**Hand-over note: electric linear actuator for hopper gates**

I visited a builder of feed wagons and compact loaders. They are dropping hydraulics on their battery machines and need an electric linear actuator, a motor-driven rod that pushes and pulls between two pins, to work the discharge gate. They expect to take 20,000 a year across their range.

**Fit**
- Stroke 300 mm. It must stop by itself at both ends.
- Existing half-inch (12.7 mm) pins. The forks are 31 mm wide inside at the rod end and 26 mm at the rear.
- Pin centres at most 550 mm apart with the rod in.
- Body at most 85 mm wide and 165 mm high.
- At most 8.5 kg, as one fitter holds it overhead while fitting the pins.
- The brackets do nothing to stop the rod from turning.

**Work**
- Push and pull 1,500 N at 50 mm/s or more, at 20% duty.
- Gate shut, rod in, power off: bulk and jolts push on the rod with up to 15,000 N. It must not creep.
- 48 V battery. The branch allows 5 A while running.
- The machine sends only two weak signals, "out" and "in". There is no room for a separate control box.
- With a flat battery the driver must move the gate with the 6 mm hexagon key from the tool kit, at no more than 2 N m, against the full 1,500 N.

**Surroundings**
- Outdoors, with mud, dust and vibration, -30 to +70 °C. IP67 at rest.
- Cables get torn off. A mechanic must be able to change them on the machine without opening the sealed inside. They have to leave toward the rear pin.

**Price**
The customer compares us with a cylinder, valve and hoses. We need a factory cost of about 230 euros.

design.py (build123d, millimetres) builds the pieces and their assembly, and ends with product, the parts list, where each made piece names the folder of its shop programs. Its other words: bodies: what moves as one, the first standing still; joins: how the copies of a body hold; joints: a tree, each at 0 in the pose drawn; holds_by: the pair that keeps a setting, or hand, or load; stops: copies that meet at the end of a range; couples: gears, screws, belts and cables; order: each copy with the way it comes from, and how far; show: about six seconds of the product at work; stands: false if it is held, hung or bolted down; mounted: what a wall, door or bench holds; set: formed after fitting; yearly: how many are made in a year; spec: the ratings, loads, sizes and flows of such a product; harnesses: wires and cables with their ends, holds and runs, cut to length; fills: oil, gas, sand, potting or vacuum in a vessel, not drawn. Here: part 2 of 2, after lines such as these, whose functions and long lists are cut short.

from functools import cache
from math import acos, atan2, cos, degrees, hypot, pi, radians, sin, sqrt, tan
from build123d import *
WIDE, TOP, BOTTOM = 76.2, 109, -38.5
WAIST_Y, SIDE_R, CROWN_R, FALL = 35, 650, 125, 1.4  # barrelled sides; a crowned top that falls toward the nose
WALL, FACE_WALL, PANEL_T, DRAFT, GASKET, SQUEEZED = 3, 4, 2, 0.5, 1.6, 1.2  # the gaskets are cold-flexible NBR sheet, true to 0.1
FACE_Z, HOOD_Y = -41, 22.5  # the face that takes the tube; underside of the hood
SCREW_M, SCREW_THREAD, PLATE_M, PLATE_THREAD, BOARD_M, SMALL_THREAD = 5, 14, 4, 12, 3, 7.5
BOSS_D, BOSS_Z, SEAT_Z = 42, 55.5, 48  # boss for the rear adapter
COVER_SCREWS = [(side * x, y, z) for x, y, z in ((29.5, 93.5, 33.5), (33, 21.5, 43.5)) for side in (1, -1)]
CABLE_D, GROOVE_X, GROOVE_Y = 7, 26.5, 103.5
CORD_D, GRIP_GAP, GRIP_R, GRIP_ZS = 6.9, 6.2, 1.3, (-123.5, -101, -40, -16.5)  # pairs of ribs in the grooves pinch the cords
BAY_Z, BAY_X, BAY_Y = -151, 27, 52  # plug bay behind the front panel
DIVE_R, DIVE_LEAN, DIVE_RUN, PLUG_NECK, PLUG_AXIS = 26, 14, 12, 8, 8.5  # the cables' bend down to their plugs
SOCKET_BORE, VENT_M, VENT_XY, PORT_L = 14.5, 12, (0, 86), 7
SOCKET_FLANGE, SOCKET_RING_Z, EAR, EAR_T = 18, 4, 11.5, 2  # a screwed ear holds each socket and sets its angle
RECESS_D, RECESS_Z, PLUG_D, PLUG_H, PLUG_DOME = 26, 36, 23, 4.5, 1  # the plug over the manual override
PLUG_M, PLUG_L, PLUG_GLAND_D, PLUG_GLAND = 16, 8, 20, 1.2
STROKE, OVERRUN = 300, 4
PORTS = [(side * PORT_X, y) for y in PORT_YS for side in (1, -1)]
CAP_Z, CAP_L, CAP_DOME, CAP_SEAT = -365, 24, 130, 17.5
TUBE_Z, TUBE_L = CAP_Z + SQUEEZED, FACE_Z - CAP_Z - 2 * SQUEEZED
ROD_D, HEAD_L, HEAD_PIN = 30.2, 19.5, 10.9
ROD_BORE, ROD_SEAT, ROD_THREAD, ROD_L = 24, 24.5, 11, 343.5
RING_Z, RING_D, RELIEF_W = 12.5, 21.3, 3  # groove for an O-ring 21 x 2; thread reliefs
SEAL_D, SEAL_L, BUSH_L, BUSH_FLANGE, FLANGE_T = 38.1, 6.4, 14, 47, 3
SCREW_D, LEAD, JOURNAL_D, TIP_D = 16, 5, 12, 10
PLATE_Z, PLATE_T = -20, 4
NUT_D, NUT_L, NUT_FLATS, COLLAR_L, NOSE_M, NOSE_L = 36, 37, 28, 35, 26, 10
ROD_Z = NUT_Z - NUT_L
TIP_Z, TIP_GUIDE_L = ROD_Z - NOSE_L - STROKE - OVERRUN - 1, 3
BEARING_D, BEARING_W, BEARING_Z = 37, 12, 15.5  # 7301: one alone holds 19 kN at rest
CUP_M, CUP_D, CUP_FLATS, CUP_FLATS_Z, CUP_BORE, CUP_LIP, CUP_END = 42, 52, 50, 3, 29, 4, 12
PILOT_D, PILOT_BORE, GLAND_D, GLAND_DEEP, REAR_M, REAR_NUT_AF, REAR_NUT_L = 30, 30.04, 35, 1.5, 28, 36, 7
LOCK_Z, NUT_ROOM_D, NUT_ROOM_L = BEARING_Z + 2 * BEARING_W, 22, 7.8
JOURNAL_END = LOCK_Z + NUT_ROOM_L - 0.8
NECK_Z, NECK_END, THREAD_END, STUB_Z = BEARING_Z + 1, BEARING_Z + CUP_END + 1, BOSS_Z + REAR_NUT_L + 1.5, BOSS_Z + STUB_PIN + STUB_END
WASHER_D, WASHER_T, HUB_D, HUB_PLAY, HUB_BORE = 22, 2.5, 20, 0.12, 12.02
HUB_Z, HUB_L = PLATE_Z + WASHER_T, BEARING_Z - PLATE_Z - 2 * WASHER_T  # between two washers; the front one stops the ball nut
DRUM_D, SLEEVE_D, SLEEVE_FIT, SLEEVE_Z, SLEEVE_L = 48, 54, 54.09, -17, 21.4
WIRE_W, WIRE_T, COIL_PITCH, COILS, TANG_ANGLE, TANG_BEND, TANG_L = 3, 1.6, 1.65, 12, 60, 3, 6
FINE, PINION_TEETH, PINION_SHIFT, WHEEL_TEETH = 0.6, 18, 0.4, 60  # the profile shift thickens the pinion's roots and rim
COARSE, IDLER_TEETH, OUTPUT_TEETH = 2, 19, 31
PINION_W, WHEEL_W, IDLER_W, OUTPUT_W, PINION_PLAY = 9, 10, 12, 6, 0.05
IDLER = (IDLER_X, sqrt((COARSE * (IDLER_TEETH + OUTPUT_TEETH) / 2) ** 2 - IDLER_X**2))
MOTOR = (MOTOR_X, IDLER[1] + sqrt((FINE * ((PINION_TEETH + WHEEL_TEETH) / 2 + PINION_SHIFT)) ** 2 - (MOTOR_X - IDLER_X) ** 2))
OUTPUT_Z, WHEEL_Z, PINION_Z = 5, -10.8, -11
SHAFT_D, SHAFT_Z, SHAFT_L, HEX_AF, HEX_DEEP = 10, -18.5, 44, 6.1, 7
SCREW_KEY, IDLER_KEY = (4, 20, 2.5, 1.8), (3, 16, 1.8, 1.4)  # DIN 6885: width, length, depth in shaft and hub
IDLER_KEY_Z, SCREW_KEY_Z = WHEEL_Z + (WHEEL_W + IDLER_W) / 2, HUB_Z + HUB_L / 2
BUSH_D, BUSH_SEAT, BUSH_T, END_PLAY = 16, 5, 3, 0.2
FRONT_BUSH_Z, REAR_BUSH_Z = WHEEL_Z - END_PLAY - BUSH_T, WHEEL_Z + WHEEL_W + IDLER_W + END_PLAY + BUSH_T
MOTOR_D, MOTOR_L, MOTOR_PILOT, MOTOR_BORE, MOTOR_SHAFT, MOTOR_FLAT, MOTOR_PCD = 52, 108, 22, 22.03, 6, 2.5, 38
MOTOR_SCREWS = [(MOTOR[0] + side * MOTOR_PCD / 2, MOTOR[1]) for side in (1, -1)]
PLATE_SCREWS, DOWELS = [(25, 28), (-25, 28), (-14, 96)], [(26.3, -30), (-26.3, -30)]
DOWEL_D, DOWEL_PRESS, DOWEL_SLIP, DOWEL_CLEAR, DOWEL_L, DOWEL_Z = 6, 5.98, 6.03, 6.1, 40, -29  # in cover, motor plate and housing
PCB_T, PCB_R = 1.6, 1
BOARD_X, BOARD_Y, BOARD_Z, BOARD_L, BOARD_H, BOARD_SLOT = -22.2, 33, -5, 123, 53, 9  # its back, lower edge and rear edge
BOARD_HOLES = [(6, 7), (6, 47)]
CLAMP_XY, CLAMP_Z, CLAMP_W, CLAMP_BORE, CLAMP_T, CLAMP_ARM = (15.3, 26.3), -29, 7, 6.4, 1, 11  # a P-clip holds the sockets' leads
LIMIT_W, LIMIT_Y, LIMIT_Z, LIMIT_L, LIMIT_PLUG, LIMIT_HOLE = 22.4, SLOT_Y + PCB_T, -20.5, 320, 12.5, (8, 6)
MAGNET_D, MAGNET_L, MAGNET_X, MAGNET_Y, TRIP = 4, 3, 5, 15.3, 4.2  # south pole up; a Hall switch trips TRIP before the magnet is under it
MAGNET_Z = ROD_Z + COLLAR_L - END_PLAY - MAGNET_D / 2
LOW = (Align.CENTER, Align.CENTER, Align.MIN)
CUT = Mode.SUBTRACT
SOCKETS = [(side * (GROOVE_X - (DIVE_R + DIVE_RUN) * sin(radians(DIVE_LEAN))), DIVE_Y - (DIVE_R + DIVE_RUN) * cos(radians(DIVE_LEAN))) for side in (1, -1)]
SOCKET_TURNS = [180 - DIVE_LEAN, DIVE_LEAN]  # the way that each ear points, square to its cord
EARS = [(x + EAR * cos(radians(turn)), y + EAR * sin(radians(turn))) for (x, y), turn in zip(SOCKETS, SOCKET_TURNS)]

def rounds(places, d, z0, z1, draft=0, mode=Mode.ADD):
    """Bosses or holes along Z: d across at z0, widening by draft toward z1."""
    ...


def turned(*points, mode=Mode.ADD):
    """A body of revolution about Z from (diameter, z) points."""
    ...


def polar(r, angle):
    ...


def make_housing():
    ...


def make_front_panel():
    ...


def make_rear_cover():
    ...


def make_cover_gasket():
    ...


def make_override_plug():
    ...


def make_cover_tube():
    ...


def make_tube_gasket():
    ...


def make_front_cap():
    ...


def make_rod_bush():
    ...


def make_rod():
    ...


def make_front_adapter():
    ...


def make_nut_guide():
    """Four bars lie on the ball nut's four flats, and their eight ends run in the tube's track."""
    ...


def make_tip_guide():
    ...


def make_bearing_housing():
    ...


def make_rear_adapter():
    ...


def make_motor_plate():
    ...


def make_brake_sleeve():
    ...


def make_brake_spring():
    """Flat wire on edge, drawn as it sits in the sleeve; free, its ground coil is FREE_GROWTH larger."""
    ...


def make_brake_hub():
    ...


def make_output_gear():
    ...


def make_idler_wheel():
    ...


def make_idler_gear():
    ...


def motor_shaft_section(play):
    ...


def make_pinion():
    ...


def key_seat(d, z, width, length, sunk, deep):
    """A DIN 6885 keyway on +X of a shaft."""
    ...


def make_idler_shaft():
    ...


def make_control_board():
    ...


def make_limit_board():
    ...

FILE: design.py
# ---------------------------------------------------------------- bought
def make_ball_screw():
    with BuildPart() as screw:  # rolled, cut to length, ends machined to order
        clip_z = TIP_Z - TIP_GUIDE_L - 0.1
        turned((0, JOURNAL_END), (JOURNAL_D - 1.2, JOURNAL_END), (JOURNAL_D, JOURNAL_END - 0.6), (JOURNAL_D, PLATE_Z), (SCREW_D, PLATE_Z), (SCREW_D, TIP_Z), (TIP_D, TIP_Z),
               (TIP_D, clip_z), (8, clip_z), (8, clip_z - 1.05), (TIP_D, clip_z - 1.05), (TIP_D, clip_z - 2.5), (0, clip_z - 2.5))
        key_seat(JOURNAL_D, SCREW_KEY_Z, *SCREW_KEY)
    return screw.part


def make_ball_nut():
    with BuildPart() as nut:  # its four flats are made to order; its shoulder for the rod lies on z = 0
        rounds([(0, 0)], NUT_D, 0, COLLAR_L)
        Box(NUT_FLATS, NUT_FLATS, COLLAR_L, align=LOW, mode=Mode.INTERSECT)
        rounds([(0, 0)], NUT_D, COLLAR_L, NUT_L)
        rounds([(0, 0)], NOSE_M, 0, -NOSE_L)
        rounds([(0, 0)], SCREW_D + 0.1, -NOSE_L, NUT_L, mode=CUT)
    return nut.part


def make_motor():
    with BuildPart() as motor:
        turned((0, -MOTOR_L), (MOTOR_D - 12, -MOTOR_L), (MOTOR_D - 10, 10 - MOTOR_L), (MOTOR_D - 2, 10 - MOTOR_L), (MOTOR_D, 11 - MOTOR_L), (MOTOR_D, 0), (MOTOR_PILOT, 0),
               (MOTOR_PILOT, 2.5), (MOTOR_SHAFT + 0.06, 2.5), (MOTOR_SHAFT + 0.06, -30), (0, -30))
        rounds([(s * MOTOR_PCD / 2, 0) for s in (1, -1)], 4, 0, -8, mode=CUT)
    return motor.part


def make_motor_shaft():
    with BuildPart() as shaft:
        rounds([(0, 0)], MOTOR_SHAFT, -30, PINION_Z - PLATE_Z)
        extrude(motor_shaft_section(0).moved(Pos(0, 0, PINION_Z - PLATE_Z)), PINION_W)
    return shaft.part


def make_bearing_outer_ring():
    with BuildPart() as ring:  # its thick face lies on z = 0
        turned((28, 0), (BEARING_D - 2, 0), (BEARING_D, 1), (BEARING_D, BEARING_W - 0.6), (BEARING_D - 1.2, BEARING_W), (32, BEARING_W), (32, 2), (28, 2))
    return ring.part


def make_bearing_inner_ring():
    with BuildPart() as ring:  # with its balls and cage
        turned((JOURNAL_D, 0.5), (JOURNAL_D + 1, 0), (20, 0), (20, 2.04), (31.94, 2.04), (31.94, 10), (20, 10), (20, BEARING_W), (JOURNAL_D + 1, BEARING_W), (JOURNAL_D, BEARING_W - 0.5))
    return ring.part


def make_idler_bush():
    with BuildPart() as bush:
        turned((SHAFT_D, BUSH_T), (22, BUSH_T), (22, 0), (BUSH_D, 0), (BUSH_D, -BUSH_SEAT), (SHAFT_D, -BUSH_SEAT))
        rims = bush.edges().filter_by(GeomType.CIRCLE).group_by(Axis.Z)
        chamfer(rims[0] + rims[-1], 0.4)
    return bush.part


def make_dowel():
    with BuildPart() as pin:
        turned((0, 0), (DOWEL_D - 0.64, 0), (DOWEL_D, 1.2), (DOWEL_D, DOWEL_L), (0, DOWEL_L))
        fillet(pin.edges().sort_by(Axis.Z)[-1], 0.08 * DOWEL_D)
    return pin.part


def make_wiper_seal():
    with BuildPart() as seal:
        turned((SEAL_D + 0.4, 0), (SEAL_D + 0.4, SEAL_L - 0.4), (ROD_D + 5, SEAL_L - 0.4), (ROD_D + 3.5, 3.5), (ROD_D + 1, SEAL_L - 0.4), (ROD_D - 0.6, SEAL_L - 1.2), (ROD_D + 1.2, 2.5), (ROD_D - 0.6, 0))
    return seal.part


def o_ring(bore, cord):
    with BuildPart() as ring:
        Torus((bore + cord) / 2, cord / 2)
    return ring.part


def ring(bore, outside, thick):
    with BuildPart() as part:
        rounds([(0, 0)], outside, 0, thick)
        if bore:
            rounds([(0, 0)], bore, 0, thick, mode=CUT)
    return part.part


def make_clip():
    with BuildPart() as clip:
        add(ring(8, 16, 1))
        Box(16, 6.5, 3, align=(Align.MIN, Align.CENTER, Align.CENTER), mode=CUT)
    return clip.part


def hexagon_nut(d, flats, thick):
    with BuildPart() as nut:
        with BuildSketch():
            RegularPolygon(flats / 2, 6, major_radius=False)
        extrude(amount=thick)
        turned((d, 0), (flats, 0), (flats * 1.2, flats / 17), (flats * 1.2, thick - flats / 17), (flats, thick), (d, thick), mode=Mode.INTERSECT)
    return nut.part


def key(width, length):
    with BuildPart() as part:
        with BuildSketch():
            SlotOverall(length, width)
        extrude(amount=width)
        chamfer(part.faces().sort_by(Axis.Z)[0].edges() + part.faces().sort_by(Axis.Z)[-1].edges(), 0.2)
    return part.part


def screw(d, length, head_d, head_h, drive):
    """A screw whose head bears on z = 0; drive: star, hexagon or cross."""
    with BuildPart() as part:
        rounds([(0, 0)], head_d, 0, head_h)
        fillet(part.edges().sort_by(Axis.Z)[-1], 0.1 * d if drive == "hexagon" else 0.55 * head_h)
        rounds([(0, 0)], d, 0, -length)
        with BuildSketch(Plane.XY.offset(head_h)):
            if drive == "star":
                Circle(0.45 * d)
                with PolarLocations(0.5 * d, 6):
                    Circle(0.18 * d, mode=CUT)
            elif drive == "hexagon":
                RegularPolygon((d - 1) / 2, 6, major_radius=False)
            else:
                Rectangle(d, d / 4)
                Rectangle(d / 4, d)
        extrude(amount=-0.55 * head_h, mode=CUT)
    return part.part


def make_socket():
    with BuildPart() as socket:  # its flange bears on z = 0, with the ear on +X
        d = SOCKET_BORE - 0.1
        turned((0, 0), (d, 0), *[(size, SOCKET_RING_Z + z) for size, z in ((d, -1.05), (12.2, -1.05), (12.2, 1.05), (d, 1.05))], (d, PORT_L), (0, PORT_L))
        with BuildSketch():
            Circle(SOCKET_FLANGE / 2)
            SlotCenterPoint((EAR / 2, 0), (EAR, 0), 7)
        extrude(amount=-EAR_T)
        rounds([(EAR, 0)], BOARD_M + 0.2, 0, -EAR_T, mode=CUT)
        rounds([(0, 0)], 10, -EAR_T, 4.5, mode=CUT)
    return socket.part


def make_cable_plug():
    with BuildPart() as plug:
        rounds([(0, 0)], 13, -EAR_T, -14.5)
        fillet(plug.edges().sort_by(Axis.Z)[0], 2)
        rounds([(0, 0)], 10.02, -EAR_T, 4)
        with Locations((0, 0, -PLUG_AXIS)):
            Cylinder(4.75, PLUG_NECK, rotation=(-90, 0, 0), align=LOW)
    return plug.part


def make_lead_clamp():
    with BuildPart() as clamp:  # its two tabs lie on z = 0, screwed through the origin
        with BuildSketch(Plane.YZ):
            with Locations((CLAMP_ARM, CLAMP_T - CLAMP_BORE / 2)):
                Circle(CLAMP_BORE / 2 + CLAMP_T)
            Polygon((-CLAMP_W / 2, 0), (CLAMP_ARM, 0), (CLAMP_ARM, 2 * CLAMP_T), (-CLAMP_W / 2, 2 * CLAMP_T), align=None)
            with Locations((CLAMP_ARM, CLAMP_T - CLAMP_BORE / 2)):
                Circle(CLAMP_BORE / 2, mode=CUT)
        extrude(amount=CLAMP_W / 2, both=True)
        rounds([(0, 0)], BOARD_M + 0.2, 0, 2 * CLAMP_T, mode=CUT)
    return clamp.part


def make_vent():
    with BuildPart() as vent:
        rounds([(0, 0)], VENT_M, 0, PORT_L)
        with BuildSketch():
            RegularPolygon(8, 6, major_radius=False)
        extrude(amount=-6)
    return vent.part


# ---------------------------------------------------------------- assembly
AXIS = Plane.YZ.location * Pos(0, -BOTTOM, 0)  # the screw's axis, over the floor
TO_IDLER = degrees(atan2(IDLER[1], IDLER[0]))
TO_MOTOR = degrees(atan2(MOTOR[1] - IDLER[1], MOTOR[0] - IDLER[0]))
SCREW_TURN, IDLER_TURN = TO_IDLER + 180 / OUTPUT_TEETH, TO_IDLER + 180  # so that the teeth mesh
MOTOR_TURN = TO_MOTOR + 180 + 180 / PINION_TEETH + (TO_MOTOR - IDLER_TURN) * WHEEL_TEETH / PINION_TEETH
BOARD_PLACE = AXIS * Plane((BOARD_X, BOARD_Y, BOARD_Z - BOARD_L), (0, 0, 1), (-1, 0, 0)).location
LIMIT_PLACE = AXIS * Plane((-LIMIT_W / 2, LIMIT_Y, LIMIT_Z), (0, 0, -1), (0, -1, 0)).location
BOARD_SEATS = [BOARD_PLACE * Pos(BOARD_L - along, up, PCB_T) for along, up in BOARD_HOLES] + [LIMIT_PLACE * Pos(*LIMIT_HOLE, PCB_T)]


def place(z=0, xy=(0, 0), turn=0, flip=False):
    return AXIS * Pos(xy[0], xy[1], z) * Rot(0, 0, turn) * Rot(180 * flip, 0, 0)


def at(x, y, z):
    """A point of the pieces' frame in the product's."""
    return [z, x, y - BOTTOM]


if __name__ == "__main__":
    tube_gasket, outer_ring, inner_ring, idler_bush = make_tube_gasket(), make_bearing_outer_ring(), make_bearing_inner_ring(), make_idler_bush()
    socket, cable_plug, dowel, washer = make_socket(), make_cable_plug(), make_dowel(), ring(JOURNAL_D + 0.1, WASHER_D, WASHER_T)
    cap_screw, upper_screw, lower_screw = (screw(5, length, 9.5, 3.7, "star") for length in (30, 45, 55))
    tube_screw, plate_screw, motor_screw, small_screw = screw(5, 16, 8.5, 5, "hexagon"), screw(4, 30, 7, 4, "hexagon"), screw(4, 10, 7, 4, "hexagon"), screw(3, 8, 5.6, 2.4, "cross")
    socket_ring, sunk = o_ring(12, 1.5), (SQUEEZED - GASKET) / 2
    assembly = Compound(children=[
        place() * make_housing(),  # Housing-1
        place() * make_rear_cover(),  # Rear cover-1
        place(sunk) * make_cover_gasket(),  # Cover gasket-1
        *[place(z, (x, y)) * upper_screw for x, y, z in COVER_SCREWS[:2]],  # Upper cover screw
        *[place(z, (x, y)) * lower_screw for x, y, z in COVER_SCREWS[2:]],  # Lower cover screw
        place() * make_front_panel(),  # Front panel-1
        place(RECESS_Z, IDLER) * make_override_plug(),  # Override plug-1
        place(RECESS_Z - PLUG_GLAND / 2, IDLER) * o_ring(16, 1.5),  # Plug O-ring-1
        place(BAY_Z, SOCKETS[0], SOCKET_TURNS[0]) * socket,  # Power socket-1
        place(BAY_Z, SOCKETS[1], SOCKET_TURNS[1]) * socket,  # Signal socket-1
        *[place(BAY_Z + SOCKET_RING_Z, xy) * socket_ring for xy in SOCKETS],  # Socket O-ring
        *[place(BAY_Z - EAR_T, xy, flip=True) * small_screw for xy in EARS],  # Socket screw, thread lock
        place(BAY_Z, SOCKETS[0], -DIVE_LEAN) * cable_plug,  # Power plug-1
        place(BAY_Z, SOCKETS[1], DIVE_LEAN) * cable_plug,  # Signal plug-1
        place(CLAMP_Z, CLAMP_XY) * make_lead_clamp(),  # Lead clamp-1
        place(CLAMP_Z + 2 * CLAMP_T, CLAMP_XY) * small_screw,  # Clamp screw, thread lock-1
        place(BAY_Z, VENT_XY) * make_vent(),  # Vent-1
        place(TUBE_Z) * make_cover_tube(),  # Cover tube-1
        *[place(z + sunk) * tube_gasket for z in (FACE_Z - SQUEEZED, CAP_Z)],  # Tube gasket
        *[place(FACE_Z + FACE_WALL, xy) * tube_screw for xy in PORTS],  # Tube screw, thread lock
        LIMIT_PLACE * make_limit_board(),  # Limit board-1
        place(CAP_Z) * make_front_cap(),  # Front cap-1
        *[place(CAP_Z - CAP_SEAT, xy, flip=True) * cap_screw for xy in PORTS],  # Cap screw
        place(CAP_Z) * make_rod_bush(),  # Rod bush-1
        place(CAP_Z - BUSH_L - SEAL_L) * make_wiper_seal(),  # Wiper seal-1
        place(ROD_Z) * make_rod(),  # Rod-1
        place(ROD_Z - ROD_L) * make_front_adapter(),  # Front adapter-1
        place(ROD_Z - ROD_L + RING_Z + RELIEF_W / 2) * o_ring(21, 2),  # Rod O-ring-1
        place(ROD_Z) * make_ball_nut(),  # Ball nut-1
        place(ROD_Z + COLLAR_L - END_PLAY) * make_nut_guide(),  # Nut guide-1
        place(MAGNET_Z, (MAGNET_X, MAGNET_Y)) * Rot(-90, 0, 0) * ring(0, MAGNET_D, MAGNET_L),  # Magnet-1
        place(turn=SCREW_TURN) * make_ball_screw(),  # Ball screw-1
        place(TIP_Z - TIP_GUIDE_L) * make_tip_guide(),  # Tip guide-1
        place(TIP_Z - TIP_GUIDE_L - 1.1) * make_clip(),  # Tip clip-1
        place(SCREW_KEY_Z, turn=SCREW_TURN) * Pos(JOURNAL_D / 2 - SCREW_KEY[2]) * Rot(0, 90, 0) * key(*SCREW_KEY[:2]),  # Screw key-1
        place(HUB_Z, turn=SCREW_TURN) * make_brake_hub(),  # Brake hub-1
        place(SLEEVE_Z + WIRE_T / 2 + 0.45, turn=SCREW_TURN) * make_brake_spring(),  # Brake spring-1
        place(SLEEVE_Z) * make_brake_sleeve(),  # Brake sleeve-1
        place(OUTPUT_Z, turn=SCREW_TURN) * make_output_gear(),  # Output gear-1
        *[place(z) * washer for z in (PLATE_Z, BEARING_Z - WASHER_T)],  # Washer
        *[place(z, flip=z > BEARING_Z) * outer_ring for z in (BEARING_Z, LOCK_Z)],  # Bearing outer ring
        *[place(z, flip=z > BEARING_Z) * inner_ring for z in (BEARING_Z, LOCK_Z)],  # Bearing inner ring
        place(LOCK_Z) * hexagon_nut(JOURNAL_D, 18, 6),  # Lock nut, thread lock-1
        place(BEARING_Z) * make_bearing_housing(),  # Bearing housing-1
        place() * make_rear_adapter(),  # Rear adapter-1
        place(SEAT_Z + GLAND_DEEP / 2) * o_ring(30, 2),  # Adapter O-ring-1
        place(BOSS_Z) * hexagon_nut(REAR_M, REAR_NUT_AF, REAR_NUT_L),  # Adapter nut, thread lock-1
        place() * make_motor_plate(),  # Motor plate-1
        *[place(DOWEL_Z, xy) * dowel for xy in DOWELS],  # Dowel
        *[place(PLATE_Z, xy, flip=True) * plate_screw for xy in PLATE_SCREWS],  # Plate screw, thread lock
        place(PLATE_Z, MOTOR) * make_motor(),  # Motor-1
        place(PLATE_Z, MOTOR, MOTOR_TURN) * make_motor_shaft(),  # Motor shaft-1
        *[place(PLATE_Z + PLATE_T, xy) * motor_screw for xy in MOTOR_SCREWS],  # Motor screw, thread lock
        place(PINION_Z, MOTOR, MOTOR_TURN) * make_pinion(),  # Pinion-1
        *[place(z, IDLER, flip=z > 0) * idler_bush for z in (FRONT_BUSH_Z, REAR_BUSH_Z)],  # Idler bush
        place(SHAFT_Z, IDLER, IDLER_TURN) * make_idler_shaft(),  # Idler shaft-1
        place(IDLER_KEY_Z, IDLER, IDLER_TURN) * Pos(SHAFT_D / 2 - IDLER_KEY[2]) * Rot(0, 90, 0) * key(*IDLER_KEY[:2]),  # Idler key-1
        place(WHEEL_Z, IDLER, IDLER_TURN) * make_idler_wheel(),  # Idler wheel-1
        place(WHEEL_Z + WHEEL_W, IDLER, IDLER_TURN) * make_idler_gear(),  # Idler gear-1
        BOARD_PLACE * make_control_board(),  # Control board-1
        *[seat * small_screw for seat in BOARD_SEATS],  # Board screw, thread lock
    ])

# ---------------------------------------------------------------- product
ALONG, REAR, FRONT, DOWN = [1, 0, 0], [1, 0, 0], [-1, 0, 0], [0, 0, -1]
RATIO = WHEEL_TEETH / PINION_TEETH * OUTPUT_TEETH / IDLER_TEETH
SCREW_RANGE = [mm * 360 / LEAD for mm in (-OVERRUN, STROKE + OVERRUN)]


def thread(male, d, pitch, z0, z1, xy=(0, 0)):
    return {"male": male, "d": d, "pitch": pitch, "from": [xy[0], xy[1], z0], "to": [xy[0], xy[1], z1]}


def made(folder, material, finish, *threads):
    return {"folder": folder, "material": material, "finish": finish, **({"threads": list(threads)} if threads else {})}


def bought(name, material, finish, *threads, **more):
    return {"bought": name, "material": material, "finish": finish, **({"threads": list(threads)} if threads else {}), **more}


def star_screw(length):
    return bought(f"hexalobular pan head screw ISO 14583 M5x{length}, T25, with a seal ring under the head and a thread lock patch", "steel 8.8", "zinc steel", thread(True, 5, 0.8, 0, -length))


def copies(name, count):
    return [f"{name}-{k + 1}" for k in range(count)]


def put(names, way=None, travel=0, **more):
    return {"put": names if isinstance(names, list) else [names], **({"from": way, "travel": travel} if way else {}), **more}


def cord(name, side, kind, cores, free, loop):
    """From its plug, along a groove on top, and in a loop round the rear cover to the far side."""
    (x, y), out = SOCKETS[side < 0], Vector(0, side * sin(radians(DIVE_LEAN)), cos(radians(DIVE_LEAN)))
    grips = {f"groove {k}": {"by": "Housing-1", "at": at(side * GROOVE_X, GROOVE_Y + z * tan(radians(FALL)), z), "along": [1, 0, tan(radians(FALL))]} for k, z in enumerate(GRIP_ZS)}
    spans = [step for k in range(1, len(GRIP_ZS)) for step in (GRIP_ZS[k] - GRIP_ZS[k - 1], f"groove {k}")]
    return {"name": f"{name} cord", "after": f"{name} plug-1", "holds": grips,
            "ends": {"plug": {"on": f"{name} socket-1", "drawn": f"{name} plug-1", "by": "mould", "at": list(Vector(at(x, y, BAY_Z - PLUG_AXIS)) + out * PLUG_NECK), "out": list(out)},
                     "leads": {"by": "open", "at": at(*loop[-1]), "out": REAR}},
            "runs": [["plug", 55, "groove 0", *spans, free, *[at(*p) for p in loop[:-1]], "leads"]],
            "cables": [{"kind": kind, "d": CORD_D, "from": "plug", "to": "leads", "cores": [[net, str(k + 1), str(k + 1), colour, amps] for k, (net, colour, amps) in enumerate(cores)]}]}


def leads(name, after, ref, far, run, size, cores, clamped=None):
    """Wires to a plug on the control board. Long ones lie sleeved on the hood's floor, and from their clamp reach the board just before the case is shut.
    clamped: their place in the clamp, up from its middle."""
    via = ["far", *[at(*step) if isinstance(step, tuple) else step for step in run], "board"]
    clamp = {"by": "Lead clamp-1", "at": at(CLAMP_XY[0], CLAMP_XY[1] + CLAMP_ARM + (clamped or 0), CLAMP_Z + CLAMP_T - CLAMP_BORE / 2), "along": [0, 1, 0]}
    return {"name": name, "after": after, "ends": {"board": {"board": "Control board-1", "ref": ref}, "far": far}, "holds": {"clamp": clamp} if clamped else {},
            "runs": [{"via": via, "cover": "sleeve"} if clamped else via],
            "wires": [[net, f"far.{k + 1}", f"board.{k + 1}", f"{size} {colour}", amps] for k, (net, colour, amps) in enumerate(cores)]}


def socket_leads(name, xy):
    return {"on": f"{name} socket-1", "by": "lead", "at": at(*xy, BAY_Z + PORT_L), "out": REAR, "row": [0, 1, 0], "pitch": 2.5}


def motor_leads(angle):
    x, y = polar(MOTOR_D / 2 - 5.5, radians(angle))
    return {"on": "Motor-1", "by": "lead", "at": at(MOTOR[0] + x, MOTOR[1] + y, PLATE_Z - MOTOR_L + 5), "out": [0, x, y], "row": [0, -y, x]}


AMPS = 4.5
SUPPLY = [("VIN", "red", AMPS), ("RETURN", "black", AMPS)]
SIGNALS = [("EXTEND_IN", "violet", 0.01), ("RETRACT_IN", "brown", 0.01), ("PULSE_OUT", "white", 0.01), ("SIGNAL_GND", "blue", 0.01)]
BALL_SCREW = "rolled ball screw 16 x 5 and greased nut with M26 x 1.5 nose and safety thread, 13.5 kN, 29.9 kN static"
DC_MOTOR = "brushed DC motor 52 x 108, 48 V 175 W at 25% duty, 4000 rpm, 0.42 N m, class F with thermal switch, Hall encoder and suppression capacitors"
BEARING = "angular contact bearing 7301, 12 x 37 x 12, 40 deg, universally matched, greased, C0 5 kN"
BLACK = "#1b1c1e paint"

product = {
    "name": "Electric linear actuator, 48 V, 1.7 kN, 300 mm stroke",
    "yearly": 20000,
    "pieces": {
        "Housing": made("housing", "zinc", BLACK, *[thread(False, SCREW_M, 0.8, 0, -SCREW_THREAD, p) for p in COVER_SCREWS], thread(False, VENT_M, 1.5, BAY_Z, BAY_Z + PORT_L, VENT_XY)),
        "Rear cover": made("rear_cover", "zinc", BLACK, thread(False, PLUG_M, 1.5, RECESS_Z, RECESS_Z - PLUG_L - 3, IDLER)),
        "Motor plate": made("motor_plate", "aluminium A380", "aluminium"),
        "Front cap": made("front_cap", "zinc", BLACK),
        "Cover tube": made("cover_tube", "aluminium 6063-T6", "#26282b anodised"),
        "Front panel": made("front_panel", "ASA", "#1b1c1e plastic"),
        "Override plug": made("override_plug", "PA6-GF30", "black plastic", thread(True, PLUG_M, 1.5, 0, -PLUG_L)),
        "Cover gasket": made("cover_gasket", "rubber NBR", "dark grey rubber"),
        "Tube gasket": made("tube_gasket", "rubber NBR", "dark grey rubber"),
        "Rod": {**made("rod", "stainless steel 304", "polished stainless steel", thread(False, NOSE_M, 1.5, 0, -ROD_THREAD)), "set": True},
        "Front adapter": made("front_adapter", "stainless steel 303", "stainless steel"),
        "Rear adapter": made("rear_adapter", "stainless steel 303", "stainless steel", thread(True, CUP_M, 1.5, NECK_Z, NECK_END), thread(True, REAR_M, 1.5, BOSS_Z, BOSS_Z + REAR_NUT_L)),
        "Bearing housing": made("bearing_housing", "steel C45", "steel", thread(False, CUP_M, 1.5, RELIEF_W, CUP_END)),
        "Rod bush": made("rod_bush", "acetal (POM)", "black plastic"),
        "Nut guide": made("nut_guide", "acetal (POM)", "white plastic"),
        "Tip guide": made("tip_guide", "acetal (POM)", "white plastic"),
        "Brake sleeve": made("brake_sleeve", "bearing steel 100Cr6", "ground steel"),
        "Brake spring": made("brake_spring", "spring steel", "ground steel"),
        "Brake hub": made("brake_hub", "sintered steel", "grey steel"),
        "Output gear": made("output_gear", "sintered steel", "grey steel"),
        "Idler gear": made("idler_gear", "sintered steel", "grey steel"),
        "Idler wheel": made("idler_wheel", "sintered steel", "grey steel"),
        "Pinion": made("pinion", "sintered steel", "grey steel"),
        "Idler shaft": made("idler_shaft", "steel C45", "ground steel"),
        "Control board": made("control_board", "FR4", "green"),
        "Limit board": made("limit_board", "FR4", "green"),
        "Ball screw": bought(BALL_SCREW, "bearing steel", "bright steel", thread(True, SCREW_D, LEAD, PLATE_Z, TIP_Z), thread(True, JOURNAL_D, 1, LOCK_Z - 1, JOURNAL_END), grams=570),
        "Ball nut": bought(BALL_SCREW, "bearing steel", "grey steel", thread(False, SCREW_D, LEAD, -NOSE_L, NUT_L), thread(True, NOSE_M, 1.5, 0, -NOSE_L), grams=185),
        "Motor": bought(DC_MOTOR, "steel", "zinc steel", *[thread(False, 4, 0.7, 0, -8, (s * MOTOR_PCD / 2, 0)) for s in (1, -1)], grams=950),
        "Motor shaft": bought(DC_MOTOR, "steel", "steel", grams=11),
        "Bearing outer ring": bought(BEARING, "bearing steel 100Cr6", "ground steel", grams=29),
        "Bearing inner ring": bought(BEARING, "bearing steel 100Cr6", "ground steel", grams=31),
        "Idler bush": bought("flanged sintered bush 10 x 16 x 8, flange 22 x 3", "sintered bronze SINT-A50, oil-soaked", "bronze", grams=10),
        "Wiper seal": bought("two-lip rod wiper seal 30.2 x 38.1 x 6", "rubber PU", "black rubber", grams=3),
        "Power socket": bought("sealed push-in flange socket with leads, 2 poles, 10 A 250 V, IP67", "brass", "nickel", grams=12),
        "Signal socket": bought("sealed push-in flange socket with leads, 4 poles, 2 A 125 V, IP67", "brass", "nickel", grams=12),
        "Power plug": bought("moulded right-angle cord plug, 2 poles, 10 A 250 V, IP67", "TPU", "black plastic", grams=6),
        "Signal plug": bought("moulded right-angle cord plug, 4 poles, 2 A 125 V, IP67", "TPU", "black plastic", grams=6),
        "Vent": bought("membrane vent plug M12 x 1.5 with O-ring, 4 l/min at 70 mbar, IP69K", "PA6", "black plastic", thread(True, VENT_M, 1.5, 0, PORT_L), grams=2),
        "Adapter nut, thread lock": bought("thin hexagon nut M28 x 1.5, 36 across flats", "stainless steel 304", "stainless steel", thread(False, REAR_M, 1.5, 0, REAR_NUT_L)),
        "Washer": bought("hardened and ground spacer washer 12.1 x 22 x 2.5", "hardened steel, 45 HRC", "ground steel"),
        "Screw key": bought("parallel key DIN6885 A 4 x 4 x 20, steel C45", "steel C45", "bright steel"),
        "Idler key": bought("parallel key DIN6885 A 3 x 3 x 16, steel C45", "steel C45", "bright steel"),
        "Dowel": bought("hardened dowel pin 6 m6 x 40, steel, ISO 8734", "hardened steel, 60 HRC", "ground steel"),
        "Cap screw": star_screw(30),
        "Upper cover screw": star_screw(45),
        "Lower cover screw": star_screw(55),
        "Tube screw, thread lock": {"bought": "ISO4762 M5x16"},
        "Plate screw, thread lock": {"bought": "ISO4762 M4x30"},
        "Motor screw, thread lock": {"bought": "ISO4762 M4x10"},
        "Board screw, thread lock": {"bought": "ISO7045 M3x8"},
        "Lock nut, thread lock": {"bought": "ISO4035 M12x1"},
        "Tip clip": {"bought": "DIN6799 8"},
        "Lead clamp": bought("nylon P-clip for a 6.4 bundle and an M3 screw", "PA6", "black plastic", grams=0.4),
        "Clamp screw, thread lock": {"bought": "ISO7045 M3x8"},
        "Socket screw, thread lock": {"bought": "ISO7045 M3x8"},
        "Magnet": bought("neodymium disc magnet 4 x 3, N35SH, 150 C", "neodymium", "nickel", grams=0.3),
        "Socket O-ring": {"bought": "ORING 12x1.5"},
        "Plug O-ring": {"bought": "ORING 16x1.5"},
        "Rod O-ring": {"bought": "ORING 21x2"},
        "Adapter O-ring": {"bought": "ORING 30x2"},
    },
    "bodies": {
        "frame": ["Housing-1"],
        "rotor": ["Motor shaft-1", "Pinion-1"],
        "idler": ["Idler shaft-1", "Idler key-1", "Idler wheel-1", "Idler gear-1"],
        # The output gear is free on the hub, and drives it by claw, tang and lobe with twice LOST_MOTION of play
        "screw": ["Ball screw-1", "Screw key-1", "Brake hub-1", "Brake spring-1", "Output gear-1", *copies("Washer", 2), *copies("Bearing inner ring", 2), "Lock nut, thread lock-1", "Tip guide-1", "Tip clip-1"],
        "rod": ["Rod-1", "Ball nut-1", "Nut guide-1", "Magnet-1", "Front adapter-1", "Rod O-ring-1"],
    },

    "joins": [
        ["Front panel-1", "Housing-1", "snap"], ["Rod-1", "Front adapter-1", "crimp"], ["Tip guide-1", "Ball screw-1", "press"],
        ["Rod bush-1", "Front cap-1", "press"], ["Brake sleeve-1", "Motor plate-1", "press"], ["Idler bush-1", "Motor plate-1", "press"], ["Idler bush-2", "Rear cover-1", "press"],
        ["Dowel-1", "Rear cover-1", "press"], ["Dowel-2", "Rear cover-1", "press"], ["Pinion-1", "Motor shaft-1", "glue"], ["Cover gasket-1", "Rear cover-1", "glue"],
        ["Idler wheel-1", "Idler shaft-1", "press"], ["Idler gear-1", "Idler shaft-1", "press"],
        ["Rod-1", "Ball nut-1", "glue"], ["Bearing housing-1", "Rear adapter-1", "glue"],  # screwed together, with thread lock
        ["Power plug-1", "Power socket-1", "press"], ["Signal plug-1", "Signal socket-1", "press"],  # the plugs latch in
    ],
    "joints": [
        {"name": "motor", "type": "hinge", "on": "frame", "moves": "rotor", "at": at(*MOTOR, PINION_Z), "axis": ALONG, "range": [turn * RATIO for turn in SCREW_RANGE]},
        {"name": "idler", "type": "hinge", "on": "frame", "moves": "idler", "at": at(*IDLER, 0), "axis": ALONG},
        {"name": "screw", "type": "hinge", "on": "frame", "moves": "screw", "at": at(0, 0, BEARING_Z + BEARING_W), "axis": ALONG, "holds_by": ["Brake spring-1", "Brake sleeve-1"]},
        # From stop to stop; the limit switches cut the motor at 0 and STROKE
        {"name": "stroke", "type": "slide", "on": "frame", "moves": "rod", "at": at(0, 0, ROD_Z), "axis": FRONT, "range": [-OVERRUN, STROKE + OVERRUN]},
    ],
    "couples": [
        {"follows": "idler", "drive": "motor", "ratio": -PINION_TEETH / WHEEL_TEETH, "between": ["Idler wheel-1", "Pinion-1"]},
        {"follows": "screw", "drive": "idler", "ratio": -IDLER_TEETH / OUTPUT_TEETH, "between": ["Output gear-1", "Idler gear-1"]},
        {"follows": "stroke", "drive": "screw", "ratio": LEAD / 360, "between": ["Ball nut-1", "Ball screw-1"]},
    ],
    "stops": [
        {"joint": "stroke", "at": -OVERRUN, "between": ["Ball nut-1", "Washer-1"]},
        {"joint": "stroke", "at": STROKE + OVERRUN, "between": ["Nut guide-1", "Rod bush-1"]},
    ],
    "order": [
        {"group": "adapter", "steps": [put("Front adapter-1"), put("Rod O-ring-1", REAR, 10)]},
        {"group": "guide", "steps": [put("Nut guide-1"), put("Magnet-1", REAR, 10)]},
        *[{"group": name, "steps": [put(f"{name}-1"), put(f"Socket O-ring-{k + 1}", REAR, 10)]} for k, name in enumerate(("Power socket", "Signal socket"))],
        {"group": "idler", "steps": [put("Idler shaft-1"), put("Idler key-1", [0, cos(radians(IDLER_TURN)), sin(radians(IDLER_TURN))], 10), put("Idler wheel-1", FRONT, 25), put("Idler gear-1", REAR, 35)]},
        {"group": "cover", "steps": [put("Rear cover-1"), put("Idler bush-2", FRONT, 25), put(copies("Dowel", 2), FRONT, 15), put("Adapter O-ring-1", FRONT, 55), put("Cover gasket-1", FRONT, 35)]},
        {"group": "motor", "steps": [put(["Motor-1", "Motor shaft-1"]), put("Pinion-1", REAR, 15)]},
        {"group": "plate", "steps": [put("Motor plate-1"), put("Brake sleeve-1", REAR, 20), put("Idler bush-1", REAR, 25), put("@motor", FRONT, 25), put(copies("Motor screw, thread lock", 2), REAR, 25),
                                     put("Control board-1", [0, -1, 0], 30), put(copies("Board screw, thread lock", 2), [0, -1, 0], 15), put("Limit board-1", DOWN, 15), put("Board screw, thread lock-3", DOWN, 15)]},
        {"group": "drive", "steps": [
            put(["Ball screw-1", "Ball nut-1"]), put("@guide", FRONT, 345), put("Tip guide-1", FRONT, 12), put("Tip clip-1", [0, -1, 0], 20), put("Rod-1", FRONT, 325),
            put("@adapter", FRONT, 25),  # its hole is set square to the guide, then the rod is crimped
            put("@plate", REAR, 400), put("Washer-1", REAR, 70), put("Screw key-1", [0, cos(radians(SCREW_TURN)), sin(radians(SCREW_TURN))], 5), put("Brake hub-1", REAR, 70), put("Brake spring-1", REAR, 70),
            put("@idler", REAR, 70), put("Output gear-1", REAR, 70), put("Washer-2", REAR, 40), put("Bearing housing-1", REAR, 40),
            *[put([f"Bearing outer ring-{k}", f"Bearing inner ring-{k}"], REAR, 35) for k in (1, 2)], put("Lock nut, thread lock-1", REAR, 15), put("Rear adapter-1", REAR, 35),
            put("@cover", REAR, 125), put(copies("Plate screw, thread lock", 3), FRONT, 35), put("Adapter nut, thread lock-1", REAR, 40)]},
        {"group": "cap", "steps": [put("Front cap-1"), put("Wiper seal-1", REAR, 30), put("Rod bush-1", REAR, 20)]},
        put("Housing-1"), put("Tube gasket-1", FRONT, 145), put("Cover tube-1", FRONT, 145), put(copies("Tube screw, thread lock", 4), REAR, 60),  # tube and cap screws are tightened to 3 N m
        put("@Power socket", FRONT, 40), put("@Signal socket", FRONT, 40), put([*copies("Socket screw, thread lock", 2), "Vent-1"], FRONT, 40),
        put("Lead clamp-1", REAR, 40), put("Clamp screw, thread lock-1", REAR, 40),
        put("@drive", REAR, 430), put([*copies("Upper cover screw", 2), *copies("Lower cover screw", 2)], REAR, 60),
        put("Tube gasket-2", FRONT, 65), put("@cap", FRONT, 70), put(copies("Cap screw", 4), FRONT, 45),
        put("Plug O-ring-1", REAR, 20), put("Override plug-1", REAR, 25),
        put(["Power plug-1", "Signal plug-1"], FRONT, 40), put("Front panel-1", FRONT, 35),
    ],
    "harnesses": [
        leads("Motor", "Board screw, thread lock-2", "J4", motor_leads(-55), [65, (22, 44, -115), (14, 39, -95)], "AWG18", [("MA", "red", AMPS), ("MB", "black", AMPS)]),
        leads("Encoder", "Board screw, thread lock-2", "J5", motor_leads(-90), [32], "AWG26", [("+5V", "red", 0.02), ("ENC_A", "yellow", 0.01), ("ENC_B", "green", 0.01), ("GND", "black", 0.02)]),
        leads("Limits", "Board screw, thread lock-3", "J3", {"board": "Limit board-1", "ref": "J1"}, [40, (4, 37, -33), (1, 44, -36)], "AWG26",
              [("+5V", "red", 0.01), ("LIMIT_IN", "white", 0.01), ("LIMIT_OUT", "grey", 0.01), ("GND", "black", 0.01)]),
        leads("Power", "Clamp screw, thread lock-1", "J1", socket_leads("Power", SOCKETS[0]),
              [135, (24, 54, -133), (29, 36, -112), (30, 32, -70), (29, 39, -40), "clamp", 66, (9, 40, -40), (6, 40, -54), (-2, 40, -44), (-2, 41, -30)], "AWG18", SUPPLY, 0.6),
        leads("Signal", "Clamp screw, thread lock-1", "J2", socket_leads("Signal", SOCKETS[1]),
              [150, (-8, 52, -135), (10, 38, -122), (23, 30, -90), (23, 30, -60), (25, 35, -38), "clamp", 62, (10, 35, -42), (1, 34, -60), (-6, 36, -46)], "AWG24", SIGNALS, -1.2),
        cord("Power", 1, "2x1.5 cable", SUPPLY, 316, [(25, 101, 50), (18, 89, 100), (12, 55, 134), (24, 14, 128), (46, -12, 96), (58, -22, 50)]),
        cord("Signal", -1, "4x0.75 cable", SIGNALS, 286, [(-25, 100, 45), (-17, 83, 82), (-9, 54, 110), (10, 14, 110), (32, -8, 86), (48, -18, 45)]),
    ],
    "show": [{"move": {"motor": STROKE * 360 / LEAD * RATIO}, "seconds": 4.5, "steady": True}, {"move": {"motor": 0}, "seconds": 4.2, "steady": True}],
    "fills": [{"in": "Housing-1", "of": "synthetic lithium complex grease, -40 to 150 C, without solid lubricants, on brake, gears, screw and track", "litres": 0.02}],
    "stands": False,
    "mounted": ["Rear adapter-1"],  # it hangs on two pins, of which the front one moves with the load
    "spec": {
        "volts": 48, "watts": 216, "ip": 67, "rpm": 4650, "use": "vehicle, outdoor", "celsius": [-40, 85], "ambient": 85,
        "work": [{"drive": "motor", "by": "motor", "out": "stroke", "travel": STROKE, "newtons": 1700, "rated": 420}],
        "loads": [{"joint": "stroke", "newtons": 1700}, {"on": "Front adapter-1", "newtons": 18000, "way": REAR, "at": at(0, 0, ROD_Z - ROD_L - HEAD_L + HEAD_PIN)}],
        "size": [None, WIDE, TOP - BOTTOM], "grams": 7500,
        "mates": [["Front adapter-1", "cross hole 12.8 for a 1/2 inch pin"], ["Rear adapter-1", "cross hole 12.8 for a 1/2 inch pin"], ["Idler shaft-1", "socket for a 6 mm hexagon key"]],
    },
}
